**Hand-over after the visit: wind charger for lamps**

The customer sells off-grid lamps for yards, paths and small streets. In winter their solar panels leave the 12 V lead-acid batteries flat. They want a small vertical axis wind turbine with its charge controller and a floor stand, 4,000 a year. The sites lie between buildings, where the wind is gusty and keeps changing direction.

**Output**
- Charging starts below 4 m/s.
- At least 50 W reaches the battery in 13 m/s. It keeps charging up to 25 m/s.
- The battery never sees more than 15 V. A full, flat or missing battery must not let the turbine run away.

**Site**
- Height up to 1.7 m, swept circle up to 1 m, stand within a 1.5 m circle.
- Everything that turns stays at least 0.8 m above the ground, because planters and bins stand below.
- It stands on concrete slabs that are never quite level.
- It weighs at most 25 kg with its stand, without cable, as it is carried up to flat roofs.
- It must come through 45 m/s storms unattended.
- Rain and splashes (IP54), -20 to 40 °C.

**Must fit**
- Some customers have their own masts, whose top flange takes four M8 bolts on an 84 mm circle.
- The battery has M8 posts and stands by a wall, up to 4 m from the turbine.

**Use**
- Somebody at the battery must be able to brake the turbine without entering its sweep, also when the battery is dead.
- One broken blade must be replaceable on site with hand tools.

The maker is a general metal and plastics works. Permanent tools are acceptable at this volume for shapes that will stay, but assembly is by hand.

## Design

**Catching a wind that keeps turning**

1. *Loads first.* A rotor 847 mm across and 600 mm high fits the site and meets 0.51 m² of wind. At 13 m/s that wind carries about 685 W (0.61 × 0.51 × 13³). An assumed 13% gives 90 W at the shaft and an estimated 65 W at the battery. At 45 m/s the pressure is 1,240 Pa, or 630 N on that area. I design for 800 N at the arms.

2. *Scoops, not lift blades.* Slim lift blades in the same 1 m circle would yield more at speed. They hardly pull from rest, though, and charging must begin below 4 m/s. Hollow scoops start by themselves in wind from any side. Five stand 72 degrees apart; with three, a hollow would face the wind only every 120 degrees.

3. *The rotor hangs round its generator.* The scoops reach 257 mm above their arms and 343 mm below. A rotor wholly above the generator would reach 1.81 m on the same mast. Its middle would also sit so high that 800 N loads the upper bearing with 8.3 kN (800 × 352/34), over a 6204's static rating of about 6.6 kN. Hung round the drum, with all 800 N taken at the arms, that bearing carries 2.1 kN (800 × 89/34).

**Blades that come off singly**

4. *Scoop and arm are one PA6-GF30 moulding.* At 20,000 blades a year one mould pays. Walls are 3 mm and ribs 2 mm. The open rim is the parting plane, so the ribbed core pulls straight out. Spinning twists the open arm, so crossed ribs brace its three long bays.

5. *Steel takes the clamping.* Nylon creeps under a screw. Two 10 mm stainless sleeves therefore pass through each root and carry the M6 screws' force. They stand 5 mm into the 12 mm aluminium hub plate as dowels. A 1.5 mm stainless plate covers the roots.

**Slow power without gears**

6. *Direct drive.* A 4:1 gear would make the generator smaller, but would multiply its drag by four at the rotor. An estimated 5.8 N m at rest in 13 m/s is only 0.55 N m in 4 m/s (by the square of the wind), so I leave gears out. Twelve NdFeB magnets turn in a 36-slot stator of 90 mm bore, with an air gap of 0.75 mm. The magnets are skewed by one slot against cogging.

7. *Winding.* About 13.5 V between lines at 260 rpm suits the battery. A boost stage covers lower speeds. At 15 A, copper loss is 230 W cold (3 × 0.34 ohm × 15²), so the insulation is class H and a thermal protector opens at 160 °C.

8. *Shaft.* Bending at the upper bearing is 56 MPa (800 N × 55 mm on 20 mm diameter), or about 110 with the notch of the tight bearing seat, against some 250 MPa that C45 bears in lasting rotation. A 6 mm key carries the 30 N m braking peak, with 150 MPa on its 2.5 by 8 mm flank in the hub, which yields at about 240.

9. *Rain.* The hub plate roofs the lip seal. An O-ring and a bonded seal close the hub's bore and keyway. The two die-cast housings meet on a metal land, with an EPDM gasket outside it.

**Braking from the wall**

10. *The winding is the brake.* A mechanical one, which can also be set from the wall, must still be added for storms. Otherwise the controller shorts the phases at 14.5 V or about 530 rpm. A toggle does the same by hand and needs no battery.

11. *The controller hangs by the battery.* On the mast, its switch would lie under the sweep. Six metres of 4 mm² cable adds only 0.026 ohm a phase.

**Staying upright at 25 kg**

12. *Anchors, not ballast.* The storm moment is 1,000 N m. Held by weight alone, over the 0.43 m to the tipping edge, the whole turbine would have to weigh 235 kg. Four M10 resin studs hold the cross instead; the windward one is pulled with about 900 N, and each is bent with up to 210 MPa of the 450 it bears. Set 85 mm deep, they need solid concrete some 115 mm thick. Thinner slabs and sealed roofs need another hold, not yet drawn; the customer must be asked which sites have them. Levelling feet set it upright first.

13. *Mast.* The 60.3 × 2.9 mm pipe has 127 MPa above the cross. At the cable hole it has about 185 MPa, giving the welded socket no credit, against a yield of 235. A 48.3 mm pipe would already have 205 MPa above the cross.

**How the pieces are made**

- Blades: injection moulded; slides form the sleeve holes, which are finished in a jig.
- Housings, foot, controller case: die cast in A380, with seats and threads machined.
- Stator: 240,000 sheets a year justify a progressive stamping die.
- Shaft, hub plate, rotor core, root and seal sleeves: turned; bearing seats ground.
- Magnets: pressed, sintered, ground and nickel plated.
- Stand: sawn tube, laser-cut plates and a turned flange, welded and then powder coated.
- Top plate, lid and bracket: laser cut. Gaskets and heat pad: cut on steel-rule dies.
- Bought: bearings, seals, MOSFETs, protector, switch, glands, fuses, levellers, anchors, fasteners.

**Order of assembly**

1. Weld and coat the stand. Level it on site, set the studs through its sleeves, and clamp each sleeve between two nuts.
2. Build the controller, hang it on the wall and lay the cables.
3. Wind and varnish the stator, then press it into the lower housing.
4. Press the core onto the shaft, glue on the magnets and press on the bearings. Lower this rotor between centres, so that no magnet touches a tooth.
5. Close the housings. Fit the foot, strain relief, seal sleeve, hub plate and dome nut.
6. Join the plug, bolt the generator to the mast, and brake it by the switch. No blade goes on until the storm brake, still to be added, can lock the rotor.
7. Fit blades, top plate and screws, and set up the guard before the storm brake is released. Connect the battery before switching to run.

**Check against the brief**

- Height 1.7 m: met, 1.507 m.
- Swept circle 1 m: met, 0.847 m.
- Stand in a 1.5 m circle: met, 1.306 m over the levellers.
- Turning parts 0.8 m up: met, 0.907 m. That is a child's head height, so a mesh guard on its own posts must enclose the sweep. Its distance from the blades, how it opens for changing one and its hold in a storm have still to be worked out.
- Uneven slab: met up to 23 mm between opposite levellers, a slope of 1.9%, as a leg can drop 5 mm or rise 18 mm before nut or stud runs out; missed on steeper slabs, which need longer levellers and studs, their bending worked out anew. The anchor studs are 232 mm long for this; 12 mm less would allow only 11 mm, or 0.9%.
- Mass 25 kg: missed, about 28.7 kg. The steel stand is more than half of it. Bolted aluminium legs would save 5.7 of their 8.7 kg, but their joints to the base plates and anchor sleeves, which are welded in steel, have still to be worked out. The 2 kg then left won't cover brake and guard, as the mesh round the sides alone weighs about 4 kg (2 m² of 2 mm steel wire, 25 mm apart). The customer must be asked whether a guard carried up by itself counts in the 25 kg.
- Charging below 4 m/s: to be tested; estimated from 3 m/s, on the assumed 13%. The drag sum below leaves only 0.35 W in 4 m/s (12 × (4/13)³); if it holds, the lift blades are needed here too.
- 50 W in 13 m/s: missed on paper, to be tested. The 65 W rests on the assumed 13%. A plain drag sum gives only about 12 W, so the first rotor's torque is measured before the turns are fixed. If the sum holds, lift blades must drive and scoops only start: the largest scoops allowed give 21 W (12 × 0.9/0.51).
- Charging to 25 m/s: to be tested; estimated 290 W there.
- Battery under 15 V: set at 14.5 V, to be tested.
- No runaway with a full, flat or missing battery: to be tested up to 25 m/s; beyond that, see the storm.
- 45 m/s unattended: missed. Mast and stand bear its steady push; whether the passing scoops shake the mast in resonance has still to be worked out. But from about 28 m/s the wind may overpower the brake, and in a lasting storm the protector opens. The free rotor could reach 1,400 rpm, while the blades bear an estimated 900. The hub plate needs a spring-set brake that trips at 640 rpm, where the blades carry half their load at 900, or by a cable from the wall. It must hold 140 N m, twice the storm's estimated torque (2 × 5.8 × (45/13)²).
- Braking from the wall with a dead battery: the switch needs no power, but its effect is to be tested. It slows the rotor and does not lock it; an estimated 90 rpm remains in 13 m/s, and from about 28 m/s, or once the protector has opened, it may fail. The storm brake's cable must then stop the rotor.
- IP54: to be tested.
- -20 to 40 °C: to be tested. The winding should run 105 K over the air at full charge. At 40 °C that makes 145 °C, within its 180 but only 15 K short of opening the protector, which frees the rotor. If the test shows less room, the winding needs more copper or cooling.
- Mast flange: met, four 9 mm holes on 84 mm.
- Battery: met, M8 lugs and up to 6 m of cable.
- Single blade replacement: met with hand tools once the rotor can be locked, but all ten blade screws come out first, because the top plate covers every root. The other blades stay on their dowels.

**A rotor without lock or guard**

The model that follows has no storm brake, guard, aluminium legs or lift blades yet. No turbine may be sold without brake and guard, or before 50 W is measured inside that guard.

design.py (build123d, millimetres) builds the pieces and their assembly, and ends with product, the parts list, where each made piece names the folder of its shop programs. Its other words: bodies: what moves as one, the first standing still; joins: how the copies of a body hold; joints: a tree, each at 0 in the pose drawn; after: joints that move first; holds_by: the pair that keeps a setting, or hand, or load; flexible: thin and springy; cables: drawn only; order: each copy with the way it comes from, and how far; show: about six seconds of the product at work; stands: false if it is held, hung or bolted down; mounted: what a wall, door or bench holds; along: threaded on before the wire is fixed; in_place: wound, tied or threaded where it sits; carries: the load of its use; yearly: how many are made in a year; spec: the ratings, loads, sizes and flows of such a product; harnesses: wires and cables with their ends, holds and runs, cut to length. Part 1 of 3:

FILE: design.py
"""Five-scoop vertical axis wind turbine with a direct-driven magnet generator and charge controller, on its floor stand."""
import functools
import math

from build123d import *


ON = (Align.CENTER, Align.CENTER, Align.MIN)
UNDER = (Align.CENTER, Align.CENTER, Align.MAX)
BEHIND = (Align.MAX, Align.CENTER, Align.CENTER)

# ---- Wind rotor. A blade's origin is on the rotor axis, level with the middle of its arm; x runs out along the arm, +y leads.
ARM_Z = 1250  # above the floor
BLADES = 5
ROTOR_ANGLE = -37  # where the first arm points
BLADE_WALL = 3
RIM_Y = -20  # the open side, and the mould's parting plane
# Pointed arches across the scoop, from the upper tip to the tail:
# inner rim (x, z), outer rim (x, z), how far across the ridge lies, depth
SCOOP = [
    ((142, 161), (142, 215), 0.56, 82),
    ((185, 157), (226, 255), 0.51, 82),
    ((225, 141), (315, 248), 0.46, 82),
    ((255.5, 111), (381, 204), 0.41, 82),
    ((271.5, 66), (417, 130), 0.36, 82),
    ((270.5, 4.5), (420.5, 34), 0.34, 83),
    ((254.5, -70), (393, -75.5), 0.35, 84),
    ((223.5, -151), (334.5, -185), 0.38, 86),
    ((179.5, -230), (242, -280), 0.40, 87),
    ((127, -295.5), (127, -343), 0.42, 87),
]
INNER_BULGE = (0.15, 0.6)  # corner of a flank's tangents: share of the way to the ridge, share of the depth
OUTER_BULGE = (0.11, 0.52)
RIDGE_BLEND = 11
TIP_DRAFT, TIP_EDGE = 1.5, 2
ROOT_FROM, ROOT_TO, ROOT_H = 31, 73, 35  # flat seats between the hub plate and the top plate
ARM_H, ARM_DEPTH, ARM_CORNER, ARM_TO = 34.5, 30, 6, 208
BLADE_DRAFT = 0.6
FLARE_UP, FLARE_DOWN, FLARE_DEPTH = 68, 94, 58  # the half oval in which the arm's blend runs out on the scoop
FLARE_WEIGHT = 0.85  # of the blend's conic; 0.71 is a quarter circle
FLARE_SINK = 0.3
BLADE_SCREW_R = (39, 65)
ROOT_SEAT_X, ROOT_SEAT_W = ROOT_FROM + 1.5, ARM_DEPTH - ARM_CORNER / 2
BLADE_THREAD, ROOT_BOSS_D = 6, 14
ROOT_SLEEVE_D, ROOT_SLEEVE_BORE, ROOT_SLEEVE_GRIP, ROOT_SLEEVE_EDGE = 10, 6.4, 0.1, 0.3  # the screws clamp these, and not the nylon
DOWEL_L, DOWEL_PLAY = 5, 0.1  # the sleeves stand out of the root as dowels into the hub plate
ROOT_SLEEVE_L, DOWEL_SEAT_D = ROOT_H + DOWEL_L, ROOT_SLEEVE_D + DOWEL_PLAY
RIB_T, RIB_ROOT = 2, 1  # the radius in which ribs, bosses and tips meet the wall
ARM_RIB_X = (93, 130, 171, 213)
BRACE_SUNK, BRACE_INSET = 8, 3  # crossed braces, sunk between the arm's ribs, keep the spinning scoop from twisting the open arm
FAN = (213, 0)  # where the three long ribs part
# Ribs, wall to wall: from (x, z), to (x, z), how far below the rim, ejector pads at these distances from the start
RIBS = [
    ((161, 160), (215, 262), 14, (34, 73)),
    ((240, 123), (400, 191), 6, (54, 122)),
    (FAN, (428, 85), 1, (104, 176)),
    ((ROOT_FROM, 0), (422, 0), 1, (140, 182, 268, 349)),
    (FAN, (398, -82), 1, (89, 158)),
    ((228, -141), (316, -200), 52, (33, 69)),
    ((147, -270), (187, -315), 50, (26,)),
    ((259.5, 0), (261, 40), 2, ()),
    ((259.5, 0), (248, -64), 3, ()),
    *(((near + BRACE_INSET, z), (far - BRACE_INSET, -z), BRACE_SUNK, ()) for near, far in zip(ARM_RIB_X, ARM_RIB_X[1:]) for z in (ARM_H / 2, -ARM_H / 2)),
]
EJECTOR_PAD_D = 6.5

HUB_D, HUB_T = 146, 12
HUB_BOSS_D, HUB_BOSS_H = 36, 6
# Bore and keyway are shut against rain: a thick washer lies on an O-ring in the hub, and the dome nut on a bonded seal
SHAFT_WASHER_D, SHAFT_WASHER_BORE, SHAFT_WASHER_T = 40, 16.3, 5
HUB_RING_D, HUB_RING_CORD, HUB_GROOVE_W, HUB_GROOVE_DEPTH = 30, 2, 3, 1.5
NUT_SEAL_BORE, NUT_SEAL_WEB, NUT_SEAL_D, NUT_SEAL_T, NUT_SEAL_LIP = 16.7, 19.3, 24, 1.5, 0.22
EDGE, ROOT_RADIUS = 0.5, 1  # chamfers and inside corners of turned pieces
HUB_TOP = ARM_Z - ROOT_H / 2
HUB_UNDER = HUB_TOP - HUB_T
TOP_PLATE_T, TOP_PLATE_HOLE = 1.5, 20  # the hole clears the dome of the shaft nut
TOP_PLATE_Z = ARM_Z + ROOT_H / 2

# ---- Generator. Housings, stator, rotor core and shaft have their origin in the middle of the seam.
SEAM_Z = ARM_Z - 75.5
SEAM_GAP = 2  # the gasket shows in it
SEAM_LAND_D, SEAM_GASKET_T, SEAM_GASKET_ROOM = 137, 2.5, 0.2  # the halves close on a turned land inside the gasket, which is then 20% squeezed
GENERATOR_ANGLE = 30  # where the first flange bolt and the leads lie
DRUM_D, DRUM_HALF, DRUM_WALL = 145, 33, 4
DRAFT_OUT, DRAFT_IN = 1, 2
LUGS, LUG_R, LUG_D, LUG_ANGLE = 4, 74, 11, -14
LUG_THREAD, LUG_THREAD_Z, LUG_THREAD_DEPTH, LUG_CORE_D = 5, 16, 11, 6.5  # the upper lugs are cored and tapped blind from the seam, out of the rain
NOSE_D, NOSE_TOP, NOSE_UNDER = 49.5, 38.5, -44.5  # the bosses above and below the drum
CASE_RIBS, CASE_RIB_T, CASE_RIB_R, CASE_RIB_H = 8, 3, 46, 14
CAST_STOCK, CAST_RADIUS, SEAT_LEAD = 0.5, 1, 0.25
BEARING_BORE, BEARING_D, BEARING_W, BEARING_RING_D = 20, 47, 14, 28.6  # 6204-2RZ, whose seals don't rub, for an easy start
BEARING_BALL, BEARING_BOSS_D = 8, 55
LOWER_BEARING_Z, UPPER_BEARING_Z = -20.5, 13.5
WAVE_D, WAVE_BORE, WAVE_T, WAVE_H = 46.6, 39.2, 0.6, 2.2  # 3.9 high when free
SEAL_BORE, SEAL_D, SEAL_W, SEAL_SHOULDER_D = 25, 40, 7, 34  # a springless seal with grease between its two lips
SEAL_PROUD = 0.2  # its back stands over the nose, so that water runs off it
WELL_D, WELL_HOLE_D = 41, 19  # under the lower bearing, where the leads come down
LEAD_WINDOW_D, LEAD_WINDOW_X, LEAD_WINDOW_H = 27, 16.5, 7  # a keyseat cutter's bite through the bearing boss
FLOOR = DRUM_HALF - DRUM_WALL
LEAD_WINDOW_Z = -FLOOR - 0.2

STATOR_D, STATOR_BORE, STACK, STATOR_GRIP = 134, 90, 30, 0.09  # 0.5 mm sheets
STATOR_ROOM_Z = STACK / 2 + 1  # the upper half clears a stack that is two sheets too high
SLOTS, TOOTH_W, SLOT_MOUTH, TOOTH_TIP, YOKE = 36, 4, 2.2, 0.8, 5.5
LINER_T, LINER_OVER, WEDGE_T, WEDGE_W = 0.25, 2, 1, 3.6
WEDGE_R = STATOR_BORE / 2 + TOOTH_TIP
SLOT_CENTRE = (STATOR_D / 2 - YOKE + TOOTH_W / 2) / (1 + math.sin(math.pi / SLOTS))  # of its round bottom
SLOT_R = STATOR_D / 2 - YOKE - SLOT_CENTRE
COIL_HEAD_Z, COIL_HEAD_H, COIL_HEAD_R = 17.5, 9.5, (47, 63.5)
COIL_TURNS, COIL_STRANDS, COIL_WIRE = 25, 4, 0.63  # 18 coils, one layer, in star, class H: 0.34 ohms and 0.8 mH a phase
PROTECTOR_L, PROTECTOR_W, PROTECTOR_H, PROTECTOR_BED = 16, 10, 7, 0.2  # it is bedded in varnish against the lower head
PROTECTOR_ANGLE, STAR_ANGLE = 180, 40  # from the leads to the protector, and on to the ends of the phases
POLES, AIR_GAP, MAGNET_T, MAGNET_W, GLUE = 12, 0.75, 3.5, 18.5, 0.05
MAGNET_R = STATOR_BORE / 2 - AIR_GAP
MAGNET_SKEW = 2 * math.pi * MAGNET_R / SLOTS  # one slot pitch, against cogging
CORE_R = MAGNET_R - MAGNET_T - GLUE
CORE_RIM, CORE_LEDGE, CORE_BORE, CORE_HUB_Z = 7, 1.5, 25, (-5, 7.5)
SHAFT_COLLAR_D, SHAFT_THREAD, SHAFT_THREAD_L, SHAFT_TAIL = 28, 16, 25, 4
SHAFT_RELIEF_D, SHAFT_RELIEF_W, SHAFT_LEAD, TAIL_LEAD = 13, 4, 1.5, 0.8
WHEEL_RELIEF, WHEEL_RELIEF_W, CENTRE_D = 0.5, 2, 4  # for grinding between centres
BEARING_GRIP, CORE_GRIP = 0.01, 0.05  # on the diameter
RING_PLAY, HUB_PLAY, SLIP = 0.02, 0.03, 0.05
SHAFT_STEP = HUB_TOP - SEAM_Z - 1
SHAFT_TOP, SHAFT_END, CORE_SEAT_Z = SHAFT_STEP + SHAFT_THREAD_L, LOWER_BEARING_Z - SHAFT_TAIL, LOWER_BEARING_Z + BEARING_W
KEY_B, KEY_L, KEY_IN_SHAFT, KEY_IN_HUB = 6, 14, 3.5, 2.8  # DIN 6885 A
KEY_Z = SHAFT_STEP - 9.5
SLEEVE_Z = UPPER_BEARING_Z + BEARING_W
SLEEVE_L = HUB_UNDER - HUB_BOSS_H - SEAM_Z - SLEEVE_Z
CLIP_GROOVE_D, CLIP_GROOVE_W, CLIP_T = 19, 1.3, 1.2  # DIN 471
UPPER_BOSS_Z = 12
UPPER_SHOULDER_Z, SEAL_Z = SLEEVE_Z + WAVE_H, NOSE_TOP + SEAL_PROUD - SEAL_W

FOOT_D, FOOT_T, FOOT_H, NECK_D, FOOT_WALL = 103, 13, 30, 43, 4
NECK_SPIGOT, NECK_STOCK = 2, 0.3  # the neck is centred in the housing
FOOT_Z = SEAM_Z + NOSE_UNDER + NECK_SPIGOT - FOOT_H
SPIGOT_Z, WELL_FLOOR = FOOT_H - NECK_SPIGOT - 0.5, NOSE_UNDER + NECK_SPIGOT + DRUM_WALL
FOOT_SCREWS, FOOT_SCREW_R, FOOT_SCREW_ANGLE, FOOT_THREAD, FOOT_BOSS_D = 4, 15.5, 45, 6, 10.5  # up through the neck
FOOT_POCKET = FOOT_T - FOOT_WALL
FLANGE_BOLTS, FLANGE_PCD, FLANGE_HOLE_D, FLANGE_BOSS_D = 4, 84, 9, 16  # holes to ISO 273 for M8
RELIEF_HOLE, RELIEF_BORE, RELIEF_HEAD_D, RELIEF_HEAD_T, RELIEF_L = 10, 5.3, 13, 4, 12  # the strain relief of the leads
NECK_FLOOR_T = 2  # the strain relief is pressed into it from the sole, once the foot is on

# ---- Stand. It is set up on its levellers and, for all running outdoors, held down by four anchor studs through the legs.
# In the survival wind the windward stud is pulled with 900 N, and each is bent with 150 MPa, or 210 where a leg stands 18 mm higher, of the 450 that it bears.
MAST_FLANGE_D, MAST_FLANGE_T, MAST_FLANGE_EDGE = 113, 14, 1
MAST_SOCKET_D, MAST_SOCKET, MAST_BORE = 60.7, 7, 50
MAST_FLANGE_Z = FOOT_Z - MAST_FLANGE_T
POLE_D, POLE_WALL = 60.3, 2.9  # DN 50 pipe, EN 10220
LEG, LEG_WALL, LEG_CORNER, LEG_Z = 60, 2, 4, 50  # a cross of square tube
LEG_L, CROSS_ANGLE = 610, 45
LEVELLER_X, ANCHOR_X, DRAIN_X = 583, 513, 450  # along a leg, from the pole
BASE_D, BASE_T = 150, 4  # a plate over the legs and one under them; the pole runs through both
POLE_Z = LEG_Z - BASE_T - 6  # open, so that it drains
POLE_L = MAST_FLANGE_Z + MAST_SOCKET - POLE_Z
LEVELLER_THREAD, LEVELLER_PITCH, LEVELLER_STUD = 12, 1.75, 60
LEVELLER_H, LEVELLER_D, LEVELLER_BALL, LEVELLER_BALL_Z, LEVELLER_PAD = 32, 80, 16, -17, 4
ANCHOR_THREAD, ANCHOR_L, ANCHOR_DEPTH, ANCHOR_NUT_KEY, ANCHOR_NUT_H = 10, 232, 85, 16, 8.4  # set in the site's concrete with resin
ANCHOR_SLEEVE_D, ANCHOR_SLEEVE_WALL, ANCHOR_SLEEVE_OVER, ANCHOR_HOLE_D = 17.2, 2.3, 5, 17.5  # DN 10 pipe, welded into both walls of a leg; it guides the 12 mm masonry drill, and the nuts clamp it
ANCHOR_SLEEVE_L = LEG + 2 * ANCHOR_SLEEVE_OVER
EARTH_Y, EARTH_THREAD = 64, 6  # in the base plate, between two legs, for the site's earth wire
RIVET_NUT_HOLE, RIVET_NUT_HEAD, VENT_D = 16, 2, 10
CABLE_EXIT_Z, SOCKET_D, SOCKET_L, SOCKET_Y = 175, 25, 14, 39  # the down cable leaves through a gland in a welded socket
SOCKET_PLAY = 0.2  # in the pole's drilled hole

# ---- Controller. With its stop switch it hangs on a wall above the battery, glands down, out of reach of the rotor.
# The down cable is cut to length on site, to 6 m at most. The controller's origin is the middle of its back, y up the wall, z away from it
BOX_X, WALL_Y, BOX_Z = 1700, 30, 330
BOX_W, BOX_L, BOX_H, BOX_WALL, BOX_CORNER = 140, 185, 46, 3, 7
BOX_SCREW_X, BOX_SCREW_Y, BOX_BOSS_D, BOX_BOSS_H = 36, 64, 8, 14.5  # blind bosses, screwed from behind the bracket
LID_SCREW_X, LID_SCREW_Y, LID_BOSS_D = BOX_W / 2 - BOX_CORNER, BOX_L / 2 - BOX_CORNER, 12
LID_T, GASKET_T, GASKET_EYE_D, GASKET_HOLE_D = 3, 2, 14, 7.5
LID_STOP_D, LID_STOP_H = 7, 1.4  # the lid is screwed down on four stops, and squeezes the foam by 30%
GLAND_WALL, POST_CORE_D, POST_CORE_DEPTH = 4, 9, BOX_H - 8
LID_Z = BOX_H + LID_STOP_H
BOARD_W, BOARD_L, BOARD_T, BOARD_CORNER, BOARD_Y, BOARD_Z = 128, 100, 1.6, 2, 27, 20
BOARD_SCREW_X, BOARD_SCREW_Y, BOARD_BOSS_D = 59, 45, 6
TERMINAL_Y, LAMP_X, LAMP_Y = -41.5, -56, (11, 23)  # on the board: the terminals of turbine and battery, each behind its gland, and the two lamps
PEG_X, PEG_Y, PEG_D = -44, -42, 3  # the peg of the stop switch's socket
# The stop switch is held by the lid alone, keyed by the flat of its bush, and plugs into the board. Up is run; down shorts the three phases.
SWITCH_X, SWITCH_Y, SWITCH_W, SWITCH_L, SWITCH_H = 50, -56, 19, 33, 20
SWITCH_THREAD, SWITCH_PITCH, SWITCH_BUSH, SWITCH_FLAT, SWITCH_PLAY, SWITCH_NUT_T = 12, 1, 12, 5, 0.25, 2
SWITCH_PIVOT, SWITCH_BALL, SWITCH_LEVER, SWITCH_TIP, SWITCH_THROW = 7.8, 8.6, 16.5, 5, 24
SWITCH_LUGS, SWITCH_LUG_L = [(x, y) for y in (0, 9.5) for x in (-5.25, 5.25)], 6  # each pole joins two that lie one above the other
# The bridge lies under the board, screwed to a ledge of the case: two MOSFETs for each phase, their leads bent up in one row.
BRIDGE_PITCH, BRIDGE_ROW_Y, BRIDGE_REACH, ACCESS_D = 37, -7, 21, 6.5  # the screws lie so far beyond the row, under holes in the board
PHASE_X = [k * BRIDGE_PITCH for k in (-1, 0, 1)]
RECTIFIER_X, BRAKE_X = ([x + side * BRIDGE_PITCH / 4 for x in PHASE_X] for side in (-1, 1))
PIN_PITCH, PIN_DRILL, PACKAGE_T = 5.45, 1.5, 5  # JEDEC TO-247, whose screw hole is insulated
PINS = (-PIN_PITCH, 0, PIN_PITCH)
BRIDGE_Y = BOARD_Y + BRIDGE_ROW_Y + BRIDGE_REACH
LEDGE_Z, LEDGE_DRAFT = 10, 10
HEAT_PAD_W, HEAT_PAD_L, HEAT_PAD_T, HEAT_PAD_Y = 116, 28, 0.5, BRIDGE_Y - 4
BRIDGE_Z = LEDGE_Z + 0.85 * HEAT_PAD_T  # the screws squeeze the pad
LEAD_TOP = BOARD_Z + BOARD_T + 1.2 - BRIDGE_Z
LIGHT_PIPE_D, LIGHT_PIPE_L = 3, 27
GLAND_X, GLAND_Z, GLAND_THREAD, GLAND_PITCH, GLAND_SEAT_D = 20, 27, 20, 1.5, 28
GLAND_Y = 0.8 - BOX_L / 2  # the spot faces
GLAND_KEY, GLAND_RING_T, GLAND_NUT_KEY, GLAND_NUT_T = 24, 1, 26, 6  # the sealing ring is drawn squeezed from 1.2
BRACKET_W, BRACKET_L, BRACKET_T, BRACKET_SINK_D = BOX_W, 225, 3, 9
WALL_SCREW_X, WALL_SCREW_Y, WALL_SCREW = 57, 102.5, 5  # the site's screws
BOX_THREAD, LID_THREAD, BOARD_THREAD = 4, 4, 3
BOX_THREAD_DEPTH, BOARD_THREAD_DEPTH, BRIDGE_THREAD_DEPTH = 10, 7, 6.5

# ---- Wiring
CHARGE_AMPS, CHARGE_VOLTS = 20, 14.5  # into the battery, where the brake trips
PHASE_AMPS, PHASE_HZ = 15, 53  # in the winding then
CABLE_D = 11.5  # the down cable, 3 x 4 mm2, and the battery cable, 2 x 6 mm2
LEAD_WAY = [(33, -25.5), (20, -25.7), (13, -29.5), (2, -31), (-4.5, -35.5), (-3.5, -43), (0, -51)]  # (r, z) through the window, down the well and in a slack bow through the neck
PLUG_Z = FOOT_Z - 120  # the sealed, screw-locked plug pair hangs in the top of the pole, and is drawn out there while the pole's gland is slack
CONDUIT_X, CONDUIT_BORE, CONDUIT_Z, CABLE_Z = (400, BOX_X - 250), 16, 12, 5.8  # corrugated conduit guards the down cable where it lies on the ground
GLAND_GRIP, GLAND_THREAD_L = 20, 15  # from the seat to the middle of the seal, and the thread's length
GLAND_GRIP_Y = GLAND_Y - GLAND_GRIP
BATTERY_LUG_L, BATTERY_LUG_BARREL = 20, 6
BATTERY_LUG_X, BATTERY_LUG_Y, JACKET_END_Y = 45, 530, 330  # the battery cable's end lies on the floor
FUSE_HOLDER_L, FUSE_HOLDER_W, FUSE_HOLDER_T, FUSE_HOLDER_Y = 42, 38, 15, 440  # in the plus core, close to the battery's post

CLEAR = {3: 3.2, 4: 4.5, 5: 5.5, 6: 6.6}  # clearance holes, ISO 273
PITCH = {3: 0.5, 4: 0.7, 5: 0.8, 6: 1, 10: 1.5, 16: 2}  # coarse threads, ISO 261

# ---- Washers: bore, outside, thickness
WASHER = {3: (3.2, 7, 0.5), 6: (6.4, 12, 1.6), 8: (8.4, 16, 1.6), 10: (10.5, 20, 2)}
LOCK_WASHER = {3: (3.1, 5.6, 1), 4: (4.1, 7, 1.2), 5: (5.1, 8.8, 1.6), 6: (6.1, 9.9, 1.6), 8: (8.1, 14.8, 2)}


def lean(height, angle):
    return height * math.tan(math.radians(angle))


def polar(r, angle, z=0):
    return [r * math.cos(math.radians(angle)), r * math.sin(math.radians(angle)), z]


def facing_down(z):
    return Plane((0, 0, z), x_dir=(1, 0, 0), z_dir=(0, 0, -1))


def profile(*points):
    """A half section of (r, z) points, to revolve about Z."""
    with BuildSketch(Plane.XZ) as half:
        Polygon(*points, align=None)
    return half.sketch


def ridges(solid):
    """The sharp outside edges of a core, which are the inside corners of its casting."""
    normals = {}
    for face in solid.faces():
        for edge in face.edges():
            normals.setdefault(edge, []).append(face.normal_at(edge @ 0.5))
    return ShapeList(edge for edge, (a, *b) in normals.items() if b and a.dot(b[0]) < 0.95 and a.cross(b[0]).dot(edge % 0.5) > 0)


def cored(mouth, depth, draft):
    """The room of a cast pocket: drafted walls that rise from its mouth and are rounded into its floor."""
    with BuildPart() as pocket:
        extrude(mouth, depth, taper=draft)
        fillet(pocket.edges().group_by(Axis.Z)[-1], CAST_RADIUS)
    return pocket.part


def drilled_depth(thread, depth):
    """To the point of the tap drill, whose lips go three pitches past the thread."""
    return depth + 3 * PITCH[thread] + lean((thread - PITCH[thread]) / 2, 31)


def tapped(thread, depth):
    """A blind tapped hole, from z = 0 down."""
    core, lips = (thread - PITCH[thread]) / 2, depth + 3 * PITCH[thread]
    with BuildPart() as hole:
        Cylinder(thread / 2, depth, align=UNDER)
        Cylinder(core, lips, align=UNDER)
        with Locations((0, 0, -lips)):
            Cone(0, core, drilled_depth(thread, depth) - lips, align=UNDER)
    return hole.part


# ================================================================ Wind rotor
def arch(inner, outer, share, depth):
    """The seven poles of one arch: inner flank, rounded ridge, outer flank. The two tips lean for draft."""
    rise = Vector(lean(depth, TIP_DRAFT) if inner[0] == outer[0] else 0, depth, 0)
    inner, outer = Vector(inner[0], RIM_Y, inner[1]), Vector(outer[0], RIM_Y, outer[1])
    foot = inner + (outer - inner) * share
    apex = foot + rise
    a = inner + (foot - inner) * INNER_BULGE[0] + rise * INNER_BULGE[1]
    b = outer + (foot - outer) * OUTER_BULGE[0] + rise * OUTER_BULGE[1]
    return [inner, a, apex + (a - apex).normalized() * RIDGE_BLEND, apex, apex + (b - apex).normalized() * RIDGE_BLEND, b, outer]


@functools.cache
def scoop(wall=0, past=0):
    """The scoop as a solid, or the room inside a wall; it reaches past the rim by so much."""
    stations = list(range(len(SCOOP)))
    guides = [Edge.make_spline(list(poles), parameters=stations).geom_adaptor() for poles in zip(*(arch(*row) for row in SCOOP))]
    sections = []
    for step in range(3 * stations[-1] + 1):
        poles = [Vector(guide.Value(step / 3)) for guide in guides]
        square = (poles[3] - poles[0]).cross(poles[6] - poles[0]).normalized()
        poles = [p - square * square.dot(p - poles[0]) for p in poles]
        inset = []
        for j, guide in enumerate(guides):
            before, after = ((poles[i + 1] - poles[i]).normalized() for i in (max(j - 1, 0), min(j, 5)))
            tangent = (before + after).normalized()
            inward = square.cross(tangent)
            normal = Vector(guide.DN(step / 3, 1)).cross(tangent).normalized()
            inset.append(poles[j] + inward * (wall / abs(inward.dot(normal)) / tangent.dot(before)))
        for end, near in ((0, 1), (6, 5)):
            leg = inset[near] - inset[end]
            inset[end] += leg * ((RIM_Y - past - inset[end].Y) / leg.Y)
        sections.append(Wire([*(Edge.make_bezier(*inset[j:j + 3]) for j in (0, 2, 4)), Edge.make_line(inset[6], inset[0])]))
    return Solid.make_loft(sections)


def arm_outline(wall, past):
    """Across the arm, from the lower rim to the upper: drafted sides, rounded shoulders, a flat back."""
    half, back = ARM_H / 2 - wall, RIM_Y + ARM_DEPTH - wall
    narrow = half - lean(ARM_DEPTH, BLADE_DRAFT)
    with BuildLine(Plane.YZ.offset(ARM_TO)) as outline:
        FilletPolyline((RIM_Y - past, -half), (back, -narrow), (back, narrow), (RIM_Y - past, half), radius=ARM_CORNER - wall)
    return Wire(outline.line.edges())


def arm(wall=0, past=0):
    """The arm with the blend that runs out tangent to the scoop's inner flank, or the room inside a wall."""
    count, steps = 48, 10
    flank = scoop(wall, past).faces_intersected_by_axis(Axis.X)[0]
    starts = arm_outline(wall, past).positions([k / count for k in range(count + 1)])
    blends = []
    for k, start in enumerate(sorted(starts, key=lambda p: p.Z)):
        turn = math.pi * k / count
        y = RIM_Y - past + (FLARE_DEPTH + past - wall / 2) * math.sin(turn)
        z = -math.cos(turn) * (FLARE_UP + (FLARE_DOWN - FLARE_UP) * math.cos(turn / 2) ** 2)
        spot, normal = flank.find_intersection_points(Axis((0, y + 0.001, z), (1, 0, 0)))[0]
        end = Vector(spot.X + FLARE_SINK, y, z)
        corner = start + Vector(normal.dot(end - start) / normal.X, 0, 0)
        blends.append(Edge.make_bezier(start, corner, end, weights=[1, FLARE_WEIGHT, 1]).geom_adaptor())
    rows = [[Vector(blend.Value(step / steps)) for blend in blends] for step in range(steps + 1)]
    inside = max(p.X for p in rows[-1]) + BLADE_WALL  # the blend is closed within the scoop
    rows.append([Vector(inside, p.Y, p.Z) for p in rows[-1]])
    hoops = [Edge.make_spline(row, parameters=list(range(count + 1))) for row in rows]
    skin = [*Shell.make_loft([Wire([hoop]) for hoop in hoops[:-1]]).faces(), Face.make_surface_from_curves(*hoops[-2:])]
    caps = [Face(Wire([hoop, Edge.make_line(hoop @ 0, hoop @ 1)])) for hoop in (hoops[0], hoops[-1])]
    sole = Face(Wire([edge for face in skin + caps for edge in face.edges() if edge.bounding_box().size.Y < 0.01]))
    with BuildPart() as solid:
        add(Solid(Shell([*skin, *caps, sole])))
        extrude(caps[0], ARM_TO - ROOT_FROM + 1, dir=(-1, 0, 0))
        with Locations(Location((ROOT_FROM + wall, RIM_Y, 0), (0, 0, -TIP_DRAFT))):
            Box(20, 3 * ARM_DEPTH, 2 * ROOT_H, align=BEHIND, mode=Mode.SUBTRACT)
    return solid.part


def crest(start, end, below):
    """The free edge of a rib: the plane's x runs along it, its z into the scoop."""
    return Plane((start[0], RIM_Y + below, start[1]), x_dir=(end[0] - start[0], 0, end[1] - start[1]), z_dir=(0, 1, 0))


def rib(start, end, below):
    top, deep = crest(start, end, below), SCOOP[-1][3] - below
    grow = lean(deep, BLADE_DRAFT)
    with BuildPart() as web:
        with BuildSketch(Plane(top.origin, x_dir=top.z_dir, z_dir=top.x_dir)):
            Polygon((0, -RIB_T / 2), (deep, -RIB_T / 2 - grow), (deep, RIB_T / 2 + grow), (0, RIB_T / 2), align=None)
        extrude(amount=math.dist(start, end))
    return web.part


def ejector_posts(start, end, below, pads):
    """The round posts in a rib that the ejector pins push on."""
    deep = SCOOP[-1][3] - below
    post = Solid.make_cone(EJECTOR_PAD_D / 2, EJECTOR_PAD_D / 2 + lean(deep, BLADE_DRAFT), deep)
    return [crest(start, end, below) * Pos(distance, 0, 0) * post for distance in pads]


@functools.cache
def blade_outside():
    """All that the polished cavity encloses."""
    with BuildPart() as body:
        add(scoop(0, 0))
        tips = body.faces().filter_by(lambda f: f.bounding_box().size.X < 5)
        fillet(tips.edges().filter_by(lambda e: e.bounding_box().size.Y > 1), TIP_EDGE)
        add(arm())
        with Locations((ROOT_SEAT_X, RIM_Y, 0)):  # flat seats, which the slides of the screw holes form
            Box(ROOT_TO - ROOT_SEAT_X, ROOT_SEAT_W, ROOT_H, align=(Align.MIN, Align.MIN, Align.CENTER))
    return body.part


@functools.cache
def blade_hollow(past=1):
    """All that the ribbed core takes out of it."""
    with BuildPart() as room:
        add(scoop(BLADE_WALL, past))
        for inner, outer, _, depth in (SCOOP[0], SCOOP[-1]):  # a wall closes each tip
            with Locations(Location((inner[0] + BLADE_WALL, RIM_Y, (inner[1] + outer[1]) / 2), (0, 0, -TIP_DRAFT))):
                Box(20, 3 * depth, 100, align=BEHIND, mode=Mode.SUBTRACT)
        add(arm(BLADE_WALL, past))
        with BuildSketch():  # screw bosses, which run on into the arm's back
            with Locations(*[(r, -ROOT_BOSS_D / 2) for r in BLADE_SCREW_R]):
                Trapezoid(ROOT_BOSS_D + 0.6, ARM_DEPTH, 91, align=(Align.CENTER, Align.MIN))
            fillet(vertices().group_by(Axis.Y)[0], ROOT_BOSS_D / 2 - 0.5)
        extrude(amount=ROOT_H, both=True, mode=Mode.SUBTRACT)
        add([rib(start, end, below) for start, end, below, _ in RIBS] + [rib((x, -ARM_H), (x, ARM_H), 1) for x in ARM_RIB_X], mode=Mode.SUBTRACT)
        add([post for row in RIBS for post in ejector_posts(*row)], mode=Mode.SUBTRACT)
        crests = {RIM_Y - past, *(RIM_Y + below for _, _, below, _ in RIBS)}
        fillet(ridges(room.part).filter_by(lambda e: any(round((e @ share).Y, 2) not in crests for share in (0, 0.5, 1))), RIB_ROOT)
    return room.part


def make_blade():
    with BuildPart() as blade:
        add(blade_outside())
        add(blade_hollow(), mode=Mode.SUBTRACT)
        with Locations(*[(r, 0, ROOT_H / 2) for r in BLADE_SCREW_R]):
            Hole((ROOT_SLEEVE_D - ROOT_SLEEVE_GRIP) / 2, ROOT_H)
    return blade.part


def make_root_sleeve():
    with BuildPart() as sleeve:
        Cylinder(ROOT_SLEEVE_D / 2, ROOT_SLEEVE_L, align=ON)
        chamfer(sleeve.edges().sort_by(Axis.Z)[0], ROOT_SLEEVE_EDGE)  # leads it through the blade and into the hub plate
        Hole(ROOT_SLEEVE_BORE / 2)
    return sleeve.part


def blade_screw_places():
    return [tuple(polar(r, 360 * k / BLADES)[:2]) for k in range(BLADES) for r in BLADE_SCREW_R]


def make_hub_plate():
    with BuildPart() as hub:
        Cylinder(HUB_D / 2, HUB_T, align=UNDER)
        Cylinder(HUB_BOSS_D / 2, HUB_T + HUB_BOSS_H, align=UNDER)
        Hole(BEARING_BORE / 2)
        rims = hub.edges().filter_by(GeomType.CIRCLE)
        root = rims.group_by(Axis.Z)[1].sort_by(SortBy.RADIUS)[0]
        chamfer([rim for rim in rims if rim != root], EDGE)
        fillet(root, ROOT_RADIUS)
        with BuildSketch():
            Rectangle(BEARING_BORE / 2 + KEY_IN_HUB, KEY_B, align=(Align.MIN, Align.CENTER))
        extrude(amount=-HUB_T - HUB_BOSS_H, mode=Mode.SUBTRACT)
        with Locations(*blade_screw_places()):
            CounterBoreHole(CLEAR[BLADE_THREAD] / 2, DOWEL_SEAT_D / 2, DOWEL_L)
        with BuildSketch():
            Circle(HUB_RING_D / 2 + HUB_GROOVE_W)
            Circle(HUB_RING_D / 2, mode=Mode.SUBTRACT)
        extrude(amount=-HUB_GROOVE_DEPTH, mode=Mode.SUBTRACT)
    return hub.part


def make_shaft_washer():
    with BuildPart() as washer:
        Cylinder(SHAFT_WASHER_D / 2, SHAFT_WASHER_T, align=ON)
        Hole(SHAFT_WASHER_BORE / 2)
    return washer.part


def make_top_plate():
    with BuildPart() as plate:
        with BuildSketch():
            Circle(HUB_D / 2)
            Circle(TOP_PLATE_HOLE / 2, mode=Mode.SUBTRACT)
            with Locations(*blade_screw_places()):
                Circle(CLEAR[BLADE_THREAD] / 2, mode=Mode.SUBTRACT)
        extrude(amount=TOP_PLATE_T)
    return plate.part


# ================================================================ Generator case
def housing_room(boss_tip):
    """The ring-shaped room in a housing half, round the bearing boss and its ribs."""
    inside, start = STATOR_D / 2 - CAST_STOCK, BEARING_BOSS_D / 2 - 1
    with BuildPart() as room:
        revolve(profile((0, 0), (inside, 0), (inside - lean(FLOOR, DRAFT_IN), FLOOR), (BEARING_BOSS_D / 2 + lean(FLOOR - boss_tip, DRAFT_IN), FLOOR),
                        (BEARING_BOSS_D / 2, boss_tip), (0, boss_tip)), Axis.Z)
        with BuildPart(mode=Mode.PRIVATE) as brace:
            with BuildSketch(facing_down(FLOOR + 1)):
                with Locations((start, 0)):
                    Rectangle(CASE_RIB_R - start + 2, CASE_RIB_T + 1, align=(Align.MIN, Align.CENTER))
            extrude(amount=CASE_RIB_H + 1, taper=DRAFT_IN)
            with BuildSketch(Plane.XZ):
                Polygon((start, FLOOR - CASE_RIB_H), (CASE_RIB_R + 3, FLOOR - CASE_RIB_H), (CASE_RIB_R + 3, FLOOR + 0.5), (CASE_RIB_R, FLOOR + 0.5), align=None)
            extrude(amount=CASE_RIB_T, both=True, mode=Mode.SUBTRACT)
        with PolarLocations(0, CASE_RIBS, 180 / CASE_RIBS):
            add(brace.part, mode=Mode.SUBTRACT)
        fillet(ridges(room.part).filter_by(lambda e: e.center().Z > FLOOR - CASE_RIB_H), CAST_RADIUS)
    return room.part


def drum_outline(inset=0):
    """The drum with its screw lugs, at the seam."""
    r = DRUM_D / 2 - inset
    with BuildSketch() as outline:
        Circle(r)
        with PolarLocations(LUG_R, LUGS, LUG_ANGLE):
            Circle(LUG_D / 2 - inset)
        fillet([v for v in outline.vertices() if abs(math.hypot(v.X, v.Y) - r) < 0.01 and abs(v.Y) > 0.01], 3 + inset)
    return outline.sketch


def housing_half(nose, boss_tip):
    """What both die castings share, closed side up: drum, screw lugs, nose and room."""
    rim, outline = SEAM_GAP / 2, drum_outline()
    with BuildPart() as half:
        with BuildSketch(Plane.XY.offset(rim)):
            add(outline)
        extrude(amount=DRUM_HALF - rim, taper=DRAFT_OUT)
        fillet(half.faces().sort_by(Axis.Z)[-1].edges(), 1.2)
        with Locations((0, 0, DRUM_HALF)):
            Cone(NOSE_D / 2 + lean(nose - DRUM_HALF, DRAFT_IN), NOSE_D / 2, nose - DRUM_HALF, align=ON)
        fillet(half.edges().filter_by(GeomType.CIRCLE).filter_by(lambda e: abs(e.radius - NOSE_D / 2) < 1 and abs(e.arc_center.Z - DRUM_HALF) < 0.01), 1.5)
        add(housing_room(boss_tip), mode=Mode.SUBTRACT)
    return half.part


def seat(d, mouth, end, lead=EDGE, island=0):
    """Half section of a bore from its mouth to its shoulder, with a lead-in; what lies within the island's radius stays."""
    way = math.copysign(1, end - mouth)
    return profile((island, mouth), (d / 2 + lead, mouth), (d / 2, mouth + 2 * lead * way), (d / 2, end), (island, end))


def upper_casting():
    deep = LUG_THREAD_Z - SEAM_GAP / 2
    with BuildPart() as casting:
        add(housing_half(NOSE_TOP, UPPER_BOSS_Z))
        with Locations((0, 0, LUG_THREAD_Z)), PolarLocations(LUG_R, LUGS, LUG_ANGLE):
            Cone(LUG_CORE_D / 2, LUG_CORE_D / 2 - lean(deep, DRAFT_IN), deep, align=UNDER, mode=Mode.SUBTRACT)
    return casting.part


def make_upper_housing():
    with BuildPart() as housing:
        add(upper_casting())
        revolve(seat(STATOR_D + SLIP, SEAM_GAP / 2, STATOR_ROOM_Z, SEAT_LEAD, CASE_RIB_R), Axis.Z, mode=Mode.SUBTRACT)  # slides over the stator, which centres it
        revolve(seat(BEARING_D + RING_PLAY, UPPER_BOSS_Z, UPPER_SHOULDER_Z), Axis.Z, mode=Mode.SUBTRACT)  # 47 H7: this ring floats
        revolve(seat(SEAL_D, NOSE_TOP, SEAL_Z, SEAT_LEAD), Axis.Z, mode=Mode.SUBTRACT)  # 40 H8, DIN 3760
        Hole(SEAL_SHOULDER_D / 2)
        with PolarLocations(LUG_R, LUGS, LUG_ANGLE), Locations(facing_down(LUG_THREAD_Z)):
            add(tapped(LUG_THREAD, LUG_THREAD_DEPTH), mode=Mode.SUBTRACT)
    return housing.part


def lower_casting():
    """The lower half with its well, in which the leads come down between the bosses of the foot screws."""
    with BuildPart() as well:
        with Locations((0, 0, WELL_FLOOR)):
            Cone(WELL_D / 2 - lean(LOWER_BEARING_Z - WELL_FLOOR, DRAFT_IN), WELL_D / 2 + lean(BEARING_W, DRAFT_IN), CORE_SEAT_Z - WELL_FLOOR, align=ON)
            with PolarLocations(FOOT_SCREW_R, FOOT_SCREWS, FOOT_SCREW_ANGLE):
                Cone(FOOT_BOSS_D / 2 + 0.5, FOOT_BOSS_D / 2, -FLOOR - 1.5 - WELL_FLOOR, align=ON, mode=Mode.SUBTRACT)
        fillet(ridges(well.part).filter_by(lambda e: e.center().Z < -FLOOR), CAST_RADIUS / 2)
    with BuildPart() as casting:
        add(housing_half(-NOSE_UNDER, -CORE_SEAT_Z).mirror(Plane.XY))
        add(well.part, mode=Mode.SUBTRACT)
    return casting.part


def well_hole():
    """Cored from the nose, round the leads. Until the foot goes on, it lets through the centre that guides the magnet rotor."""
    with BuildPart() as pin:
        with Locations((0, 0, NOSE_UNDER)):
            Cone(WELL_HOLE_D / 2, WELL_HOLE_D / 2 - 0.5, WELL_FLOOR - NOSE_UNDER, align=ON)
    return pin.part


def make_lower_housing():
    with BuildPart() as housing:
        add(lower_casting())
        add(well_hole(), mode=Mode.SUBTRACT)
        with BuildSketch():
            Circle(SEAM_LAND_D / 2)
            Circle(STATOR_D / 2 - CAST_STOCK, mode=Mode.SUBTRACT)
        extrude(amount=SEAM_GAP / 2, both=True)
        revolve(seat(STATOR_D - STATOR_GRIP, SEAM_GAP / 2, -STACK / 2, SEAT_LEAD, CASE_RIB_R), Axis.Z, mode=Mode.SUBTRACT)
        revolve(seat(BEARING_D + RING_PLAY, CORE_SEAT_Z, LOWER_BEARING_Z), Axis.Z, mode=Mode.SUBTRACT)  # 47 H7: weight and wave washer keep this ring on its shoulder
        revolve(seat(NECK_D, NOSE_UNDER, NOSE_UNDER + NECK_SPIGOT, SEAT_LEAD), Axis.Z, mode=Mode.SUBTRACT)
        with BuildSketch(Plane.XY.offset(LEAD_WINDOW_Z)):
            with Locations((LEAD_WINDOW_X / 2, 0)):
                SlotCenterToCenter(LEAD_WINDOW_X, LEAD_WINDOW_D)
        extrude(amount=LEAD_WINDOW_H, mode=Mode.SUBTRACT)
        with Locations((0, 0, NOSE_UNDER)), PolarLocations(FOOT_SCREW_R, FOOT_SCREWS, FOOT_SCREW_ANGLE):
            Cylinder(FOOT_THREAD / 2, -FLOOR - NOSE_UNDER, align=ON, mode=Mode.SUBTRACT)
        with PolarLocations(LUG_R, LUGS, LUG_ANGLE):
            Hole(CLEAR[LUG_THREAD] / 2)
    return housing.part


def make_seam_gasket():
    outline = drum_outline(SEAM_GASKET_ROOM)
    with BuildPart() as gasket:
        with BuildSketch():
            add(outline)
            Circle(SEAM_LAND_D / 2 + SEAM_GASKET_ROOM, mode=Mode.SUBTRACT)
            with PolarLocations(LUG_R, LUGS, LUG_ANGLE):
                Circle(CLEAR[LUG_THREAD] / 2, mode=Mode.SUBTRACT)
        extrude(amount=SEAM_GASKET_T / 2, both=True)
    return gasket.part


def foot_casting():
    r, neck = FOOT_D / 2, NECK_D / 2
    with BuildPart() as foot:
        with BuildSketch(Plane.XZ) as section:
            Polygon((0, 0), (r, 0), (r - lean(FOOT_T, 1.5), FOOT_T), (neck + 0.7, FOOT_T), (neck + NECK_STOCK, SPIGOT_Z),
                    (neck - SLIP / 2, SPIGOT_Z), (neck - SLIP / 2, FOOT_H), (0, FOOT_H), align=None)
            fillet(section.vertices().filter_by(lambda v: abs(v.Y - FOOT_T) < 0.01), 1.5)
            chamfer(section.vertices().group_by(Axis.Y)[-1].sort_by(Axis.X)[-1], SEAT_LEAD)
        revolve(axis=Axis.Z)
        with BuildSketch(mode=Mode.PRIVATE) as pockets:  # cored from below between ribs and bosses
            Circle(r - FOOT_WALL)
            Circle(neck + FOOT_WALL, mode=Mode.SUBTRACT)
            with PolarLocations(r / 2, 2 * FLANGE_BOLTS):
                Rectangle(r, CASE_RIB_T, mode=Mode.SUBTRACT)
            with PolarLocations(FLANGE_PCD / 2, FLANGE_BOLTS):
                Circle(FLANGE_BOSS_D / 2, mode=Mode.SUBTRACT)
            fillet(pockets.vertices(), 2 * CAST_RADIUS)
        pocket = cored(pockets.faces().sort_by_distance((r, 1))[0], FOOT_POCKET, 2 * DRAFT_IN)
        with PolarLocations(0, FLANGE_BOLTS):
            add([pocket, pocket.mirror(Plane.XZ)], mode=Mode.SUBTRACT)
        with BuildSketch(mode=Mode.PRIVATE) as recess:
            Circle(neck + 1)
        add(cored(recess.sketch, FOOT_POCKET, 2 * DRAFT_IN), mode=Mode.SUBTRACT)
        with BuildSketch(mode=Mode.PRIVATE) as bore:  # cored from above
            Circle(neck - FOOT_WALL + 0.5)
            with PolarLocations(FOOT_SCREW_R, FOOT_SCREWS, FOOT_SCREW_ANGLE):
                Circle(FOOT_BOSS_D / 2, mode=Mode.SUBTRACT)
            fillet(bore.vertices().filter_by(lambda v: abs(v.Y) > 0.01), 2 * CAST_RADIUS)
        with Locations(facing_down(FOOT_H)):
            add(cored(bore.sketch, FOOT_H - FOOT_POCKET - NECK_FLOOR_T, DRAFT_IN), mode=Mode.SUBTRACT)
    return foot.part


def make_foot():
    with BuildPart() as foot:
        add(foot_casting())
        with PolarLocations(FOOT_SCREW_R, FOOT_SCREWS, FOOT_SCREW_ANGLE):
            Hole(CLEAR[FOOT_THREAD] / 2)
        with PolarLocations(FLANGE_PCD / 2, FLANGE_BOLTS):
            Hole(FLANGE_HOLE_D / 2)
        Hole(RELIEF_HOLE / 2)
    return foot.part


# ================================================================ Stator
def slot_outline(start, inset=0):
    """A round-bottomed slot along +x between parallel teeth, from x = start, set in from the iron."""
    half, centre, radius = math.pi / SLOTS, SLOT_CENTRE, SLOT_R - inset
    narrow = start * math.tan(half) - (TOOTH_W / 2 + inset) / math.cos(half)
    x, y = centre - radius * math.sin(half), radius * math.cos(half)
    with BuildSketch() as slot:
        with BuildLine():
            Polyline((x, y), (start, narrow), (start, -narrow), (x, -y))
            ThreePointArc((x, -y), (centre + radius, 0), (x, y))
        make_face()
    return slot.sketch


def make_stator_core(stock=0):
    slot = slot_outline(WEDGE_R)
    with BuildPart() as core:
        with BuildSketch():
            Circle(STATOR_D / 2 + stock)
            Circle(STATOR_BORE / 2, mode=Mode.SUBTRACT)
            with PolarLocations(0, SLOTS):
                add(slot, mode=Mode.SUBTRACT)
            with PolarLocations(STATOR_BORE / 2, SLOTS):
                Rectangle(4 * TOOTH_TIP, SLOT_MOUTH, mode=Mode.SUBTRACT)
        extrude(amount=STACK / 2, both=True)
    return core.part

def make_slot_liner():
    outer, inner = slot_outline(WEDGE_R + WEDGE_T), slot_outline(WEDGE_R, LINER_T)
    with BuildPart() as liner:
        with BuildSketch():
            add(outer)
            add(inner, mode=Mode.SUBTRACT)
        extrude(amount=STACK / 2 + LINER_OVER, both=True)
    return liner.part


def make_slot_wedge():
    with BuildPart() as wedge:
        Box(WEDGE_T, WEDGE_W, STACK + 2 * LINER_OVER)
    return wedge.part


def make_winding():
    """The room that the coils fill: their sides in the slots, and a laced head at each end"""
    side = slot_outline(WEDGE_R + WEDGE_T, LINER_T)
    inner, outer = COIL_HEAD_R
    with BuildPart() as winding:
        with BuildSketch():
            with PolarLocations(0, SLOTS):
                add(side)
        extrude(amount=COIL_HEAD_Z + COIL_HEAD_H / 2, both=True)
        with BuildSketch(Plane.XZ):
            with Locations(*[((inner + outer) / 2, way * (COIL_HEAD_Z + COIL_HEAD_H / 2)) for way in (1, -1)]):
                RectangleRounded(outer - inner, COIL_HEAD_H, 3)
        revolve(axis=Axis.Z)
    return winding.part


# ================================================================ Magnet rotor
def make_rotor_core():
    rim, end = CORE_R - CORE_RIM, STACK / 2
    with BuildPart() as core:
        with BuildSketch(Plane.XZ) as section:
            Polygon((CORE_BORE / 2, CORE_HUB_Z[0]), (rim, CORE_HUB_Z[0]), (rim, -end - CORE_LEDGE),
                    (CORE_R + CORE_LEDGE, -end - CORE_LEDGE), (CORE_R + CORE_LEDGE, -end), (CORE_R, -end), (CORE_R, end), (rim, end),
                    (rim, CORE_HUB_Z[1]), (CORE_BORE / 2, CORE_HUB_Z[1]), align=None)
            fillet(section.vertices().group_by(Axis.X)[1].sort_by(Axis.Y)[1:3], ROOT_RADIUS)
            chamfer(section.vertices().group_by(Axis.X)[0], EDGE)
            chamfer(section.vertices().group_by(Axis.Y)[0] + section.vertices().group_by(Axis.Y)[-1], EDGE)
        revolve(axis=Axis.Z)
    return core.part


def make_magnet(stock=0):
    with BuildPart() as magnet:
        with BuildSketch():
            Circle(MAGNET_R + stock)
            Circle(MAGNET_R - MAGNET_T - stock, mode=Mode.SUBTRACT)
        extrude(amount=STACK / 2, both=True)
        with BuildSketch(Plane.XZ):
            Polygon(*[(side * MAGNET_W / 2 + end * MAGNET_SKEW / 2, end * STACK / 2) for side, end in ((-1, -1), (1, -1), (1, 1), (-1, 1))], align=None)
        extrude(amount=2 * MAGNET_R, mode=Mode.INTERSECT)
    return magnet.part


def make_shaft():
    journal, plain = BEARING_BORE + BEARING_GRIP, BEARING_BORE - HUB_PLAY
    steps = [  # diameter, up to z
        (plain, LOWER_BEARING_Z - CLIP_GROOVE_W),
        (CLIP_GROOVE_D, LOWER_BEARING_Z),
        (journal, CORE_SEAT_Z - WHEEL_RELIEF_W),  # 20 k5
        (BEARING_BORE - WHEEL_RELIEF, CORE_SEAT_Z),
        (CORE_BORE + CORE_GRIP, CORE_HUB_Z[1] - WHEEL_RELIEF_W),
        (CORE_BORE - WHEEL_RELIEF, CORE_HUB_Z[1]),
        (SHAFT_COLLAR_D, UPPER_BEARING_Z),
        (BEARING_BORE - WHEEL_RELIEF, UPPER_BEARING_Z + WHEEL_RELIEF_W),
        (journal, SLEEVE_Z),  # 20 k5
        (plain, SHAFT_STEP),
        (SHAFT_RELIEF_D, SHAFT_STEP + SHAFT_RELIEF_W),
        (SHAFT_THREAD, SHAFT_TOP),
    ]
    with BuildPart() as shaft:
        for start, (d, end) in zip([SHAFT_END] + [z for _, z in steps], steps):
            with Locations((0, 0, start)):
                Cylinder(d / 2, end - start, align=ON)
        for z, size in ((SHAFT_END, TAIL_LEAD), (CORE_SEAT_Z, EDGE), (SHAFT_STEP, EDGE), (SHAFT_TOP, SHAFT_LEAD)):
            chamfer(shaft.edges().filter_by(GeomType.CIRCLE).filter_by(lambda e: abs(e.arc_center.Z - z) < 0.01).sort_by(SortBy.RADIUS)[-1], size)
        with Locations(Plane.XY.offset(SHAFT_END), facing_down(SHAFT_TOP)):
            Cone(CENTRE_D / 2, 0, lean(CENTRE_D / 2, 60), align=ON, mode=Mode.SUBTRACT)
        with BuildSketch(Plane.YZ.offset(BEARING_BORE / 2 - KEY_IN_SHAFT)):
            with Locations((0, KEY_Z)):
                SlotOverall(KEY_L, KEY_B, rotation=90)
        extrude(amount=KEY_B, mode=Mode.SUBTRACT)
    return shaft.part


def make_seal_sleeve():
    """Carries the hub on the upper bearing; the lip seal runs on it."""
    with BuildPart() as sleeve:
        Cylinder(SEAL_BORE / 2, SLEEVE_L, align=ON)
        chamfer(sleeve.edges().filter_by(GeomType.CIRCLE), EDGE)
        Hole((BEARING_BORE + RING_PLAY) / 2)
    return sleeve.part


# ================================================================ Stand
def make_mast_flange():
    with BuildPart() as flange:
        Cylinder(MAST_FLANGE_D / 2, MAST_FLANGE_T, align=ON)
        Hole(MAST_BORE / 2)
        chamfer(flange.edges().filter_by(GeomType.CIRCLE), MAST_FLANGE_EDGE)
        Cylinder(MAST_SOCKET_D / 2, MAST_SOCKET, align=ON, mode=Mode.SUBTRACT)  # socket for DN 50 pipe
        with PolarLocations(FLANGE_PCD / 2, FLANGE_BOLTS):
            Hole(FLANGE_HOLE_D / 2)
    return flange.part


def make_pole():
    with BuildPart() as pole:
        Cylinder(POLE_D / 2, POLE_L, align=ON)
        chamfer(pole.edges().filter_by(GeomType.CIRCLE), EDGE)
        Hole(POLE_D / 2 - POLE_WALL)
        with Locations(Plane((0, 0, CABLE_EXIT_Z - POLE_Z), z_dir=(0, 1, 0))):
            Cylinder(SOCKET_D / 2, POLE_D, align=ON, mode=Mode.SUBTRACT)
    return pole.part


def make_gland_socket():
    with BuildPart() as socket:
        Cylinder((SOCKET_D - SOCKET_PLAY) / 2, SOCKET_L, align=UNDER)
        chamfer(socket.edges().sort_by(Axis.Z)[-1], EDGE)
        Hole(GLAND_THREAD / 2)  # M20 x 1.5, EN 60423
    return socket.part


def make_cross_leg():
    """Square tube along x, its underside on z = 0, with a drain, the holes of an anchor sleeve and a rivet nut."""
    with BuildPart() as leg:
        with BuildSketch(Plane.YZ):
            with Locations((0, LEG / 2)):
                RectangleRounded(LEG, LEG, LEG_CORNER)
                RectangleRounded(LEG - 2 * LEG_WALL, LEG - 2 * LEG_WALL, LEG_CORNER - LEG_WALL, mode=Mode.SUBTRACT)
        extrude(amount=LEG_L)
        with Locations((LEVELLER_X, 0, 0)):
            Cylinder(RIVET_NUT_HOLE / 2, LEG / 2, mode=Mode.SUBTRACT)
        with Locations((ANCHOR_X, 0, LEG)):
            Hole(ANCHOR_HOLE_D / 2)
        with Locations((DRAIN_X, 0, 0), (LEVELLER_X, 0, LEG)):
            Cylinder(VENT_D / 2, LEG / 2, mode=Mode.SUBTRACT)
    return leg.part


def make_anchor_sleeve():
    with BuildPart() as sleeve:
        Cylinder(ANCHOR_SLEEVE_D / 2, ANCHOR_SLEEVE_L)
        Hole(ANCHOR_SLEEVE_D / 2 - ANCHOR_SLEEVE_WALL)
    return sleeve.part


def make_base_plate():
    with BuildPart() as plate:
        Cylinder(BASE_D / 2, BASE_T, align=ON)
        Hole(MAST_SOCKET_D / 2)
        with Locations((0, EARTH_Y)):
            Hole(EARTH_THREAD / 2)
    return plate.part


# ================================================================ Controller
def make_controller_bracket():
    with BuildPart() as bracket:
        with BuildSketch():
            RectangleRounded(BRACKET_W, BRACKET_L, BOX_CORNER)
            with GridLocations(2 * WALL_SCREW_X, 2 * WALL_SCREW_Y, 2, 2):
                Circle(CLEAR[WALL_SCREW] / 2, mode=Mode.SUBTRACT)
        extrude(amount=-BRACKET_T)
        with Locations(facing_down(-BRACKET_T)), GridLocations(2 * BOX_SCREW_X, 2 * BOX_SCREW_Y, 2, 2):
            CounterSinkHole(CLEAR[BOX_THREAD] / 2, BRACKET_SINK_D / 2, counter_sink_angle=90)
    return bracket.part


def bridge_screw_places():
    return [(x, BRIDGE_Y) for x in sorted(RECTIFIER_X + BRAKE_X)]


def case_room():
    with BuildPart() as room:
        with BuildSketch(facing_down(BOX_H)):
            add(box_mouth())
        extrude(amount=BOX_H - BOX_WALL, taper=DRAFT_IN)
        with BuildSketch(facing_down(BOX_H)):  # the wall is thicker for the threads of the glands
            with Locations((0, BOX_L / 2)):
                RectangleRounded(2 * (GLAND_X + GLAND_THREAD), 2 * GLAND_WALL, BOX_WALL)
        extrude(amount=BOX_H, taper=-DRAFT_IN, mode=Mode.SUBTRACT)
        with BuildSketch(Plane.XY.offset(BOX_WALL)):  # the ledge takes the heat of the bridge
            with Locations((0, HEAT_PAD_Y)):
                RectangleRounded(HEAT_PAD_W + 3, HEAT_PAD_L + 3, 3)
        extrude(amount=LEDGE_Z - BOX_WALL, taper=LEDGE_DRAFT, mode=Mode.SUBTRACT)
        with Locations((0, BOARD_Y, BOARD_Z)), GridLocations(2 * BOARD_SCREW_X, 2 * BOARD_SCREW_Y, 2, 2):
            Cone(BOARD_BOSS_D / 2 + lean(BOARD_Z - BOX_WALL, DRAFT_IN), BOARD_BOSS_D / 2, BOARD_Z - BOX_WALL, align=UNDER, mode=Mode.SUBTRACT)
        with Locations((0, 0, BOX_BOSS_H)), GridLocations(2 * BOX_SCREW_X, 2 * BOX_SCREW_Y, 2, 2):
            Cone(BOX_BOSS_D / 2 + lean(BOX_BOSS_H - BOX_WALL, DRAFT_IN), BOX_BOSS_D / 2, BOX_BOSS_H - BOX_WALL, align=UNDER, mode=Mode.SUBTRACT)
        fillet(room.faces().sort_by(Axis.Z)[0].edges(), CAST_RADIUS)
    return room.part


def ledge_hollow():
    """Cored from the back, round the bosses of the bridge's screws."""
    deep = LEDGE_Z - BOX_WALL
    with BuildPart() as hollow:
        with BuildSketch():
            with Locations((0, HEAT_PAD_Y)):
                RectangleRounded(HEAT_PAD_W - 2, HEAT_PAD_L - 2, 3)
        extrude(amount=deep, taper=LEDGE_DRAFT)
        with Locations(*bridge_screw_places()):
            Cone(BOARD_BOSS_D / 2, BOARD_BOSS_D / 2 + lean(deep, 2 * DRAFT_IN), deep, align=ON, mode=Mode.SUBTRACT)
        fillet(hollow.faces().sort_by(Axis.Z)[-1].edges(), CAST_RADIUS)
    return hollow.part
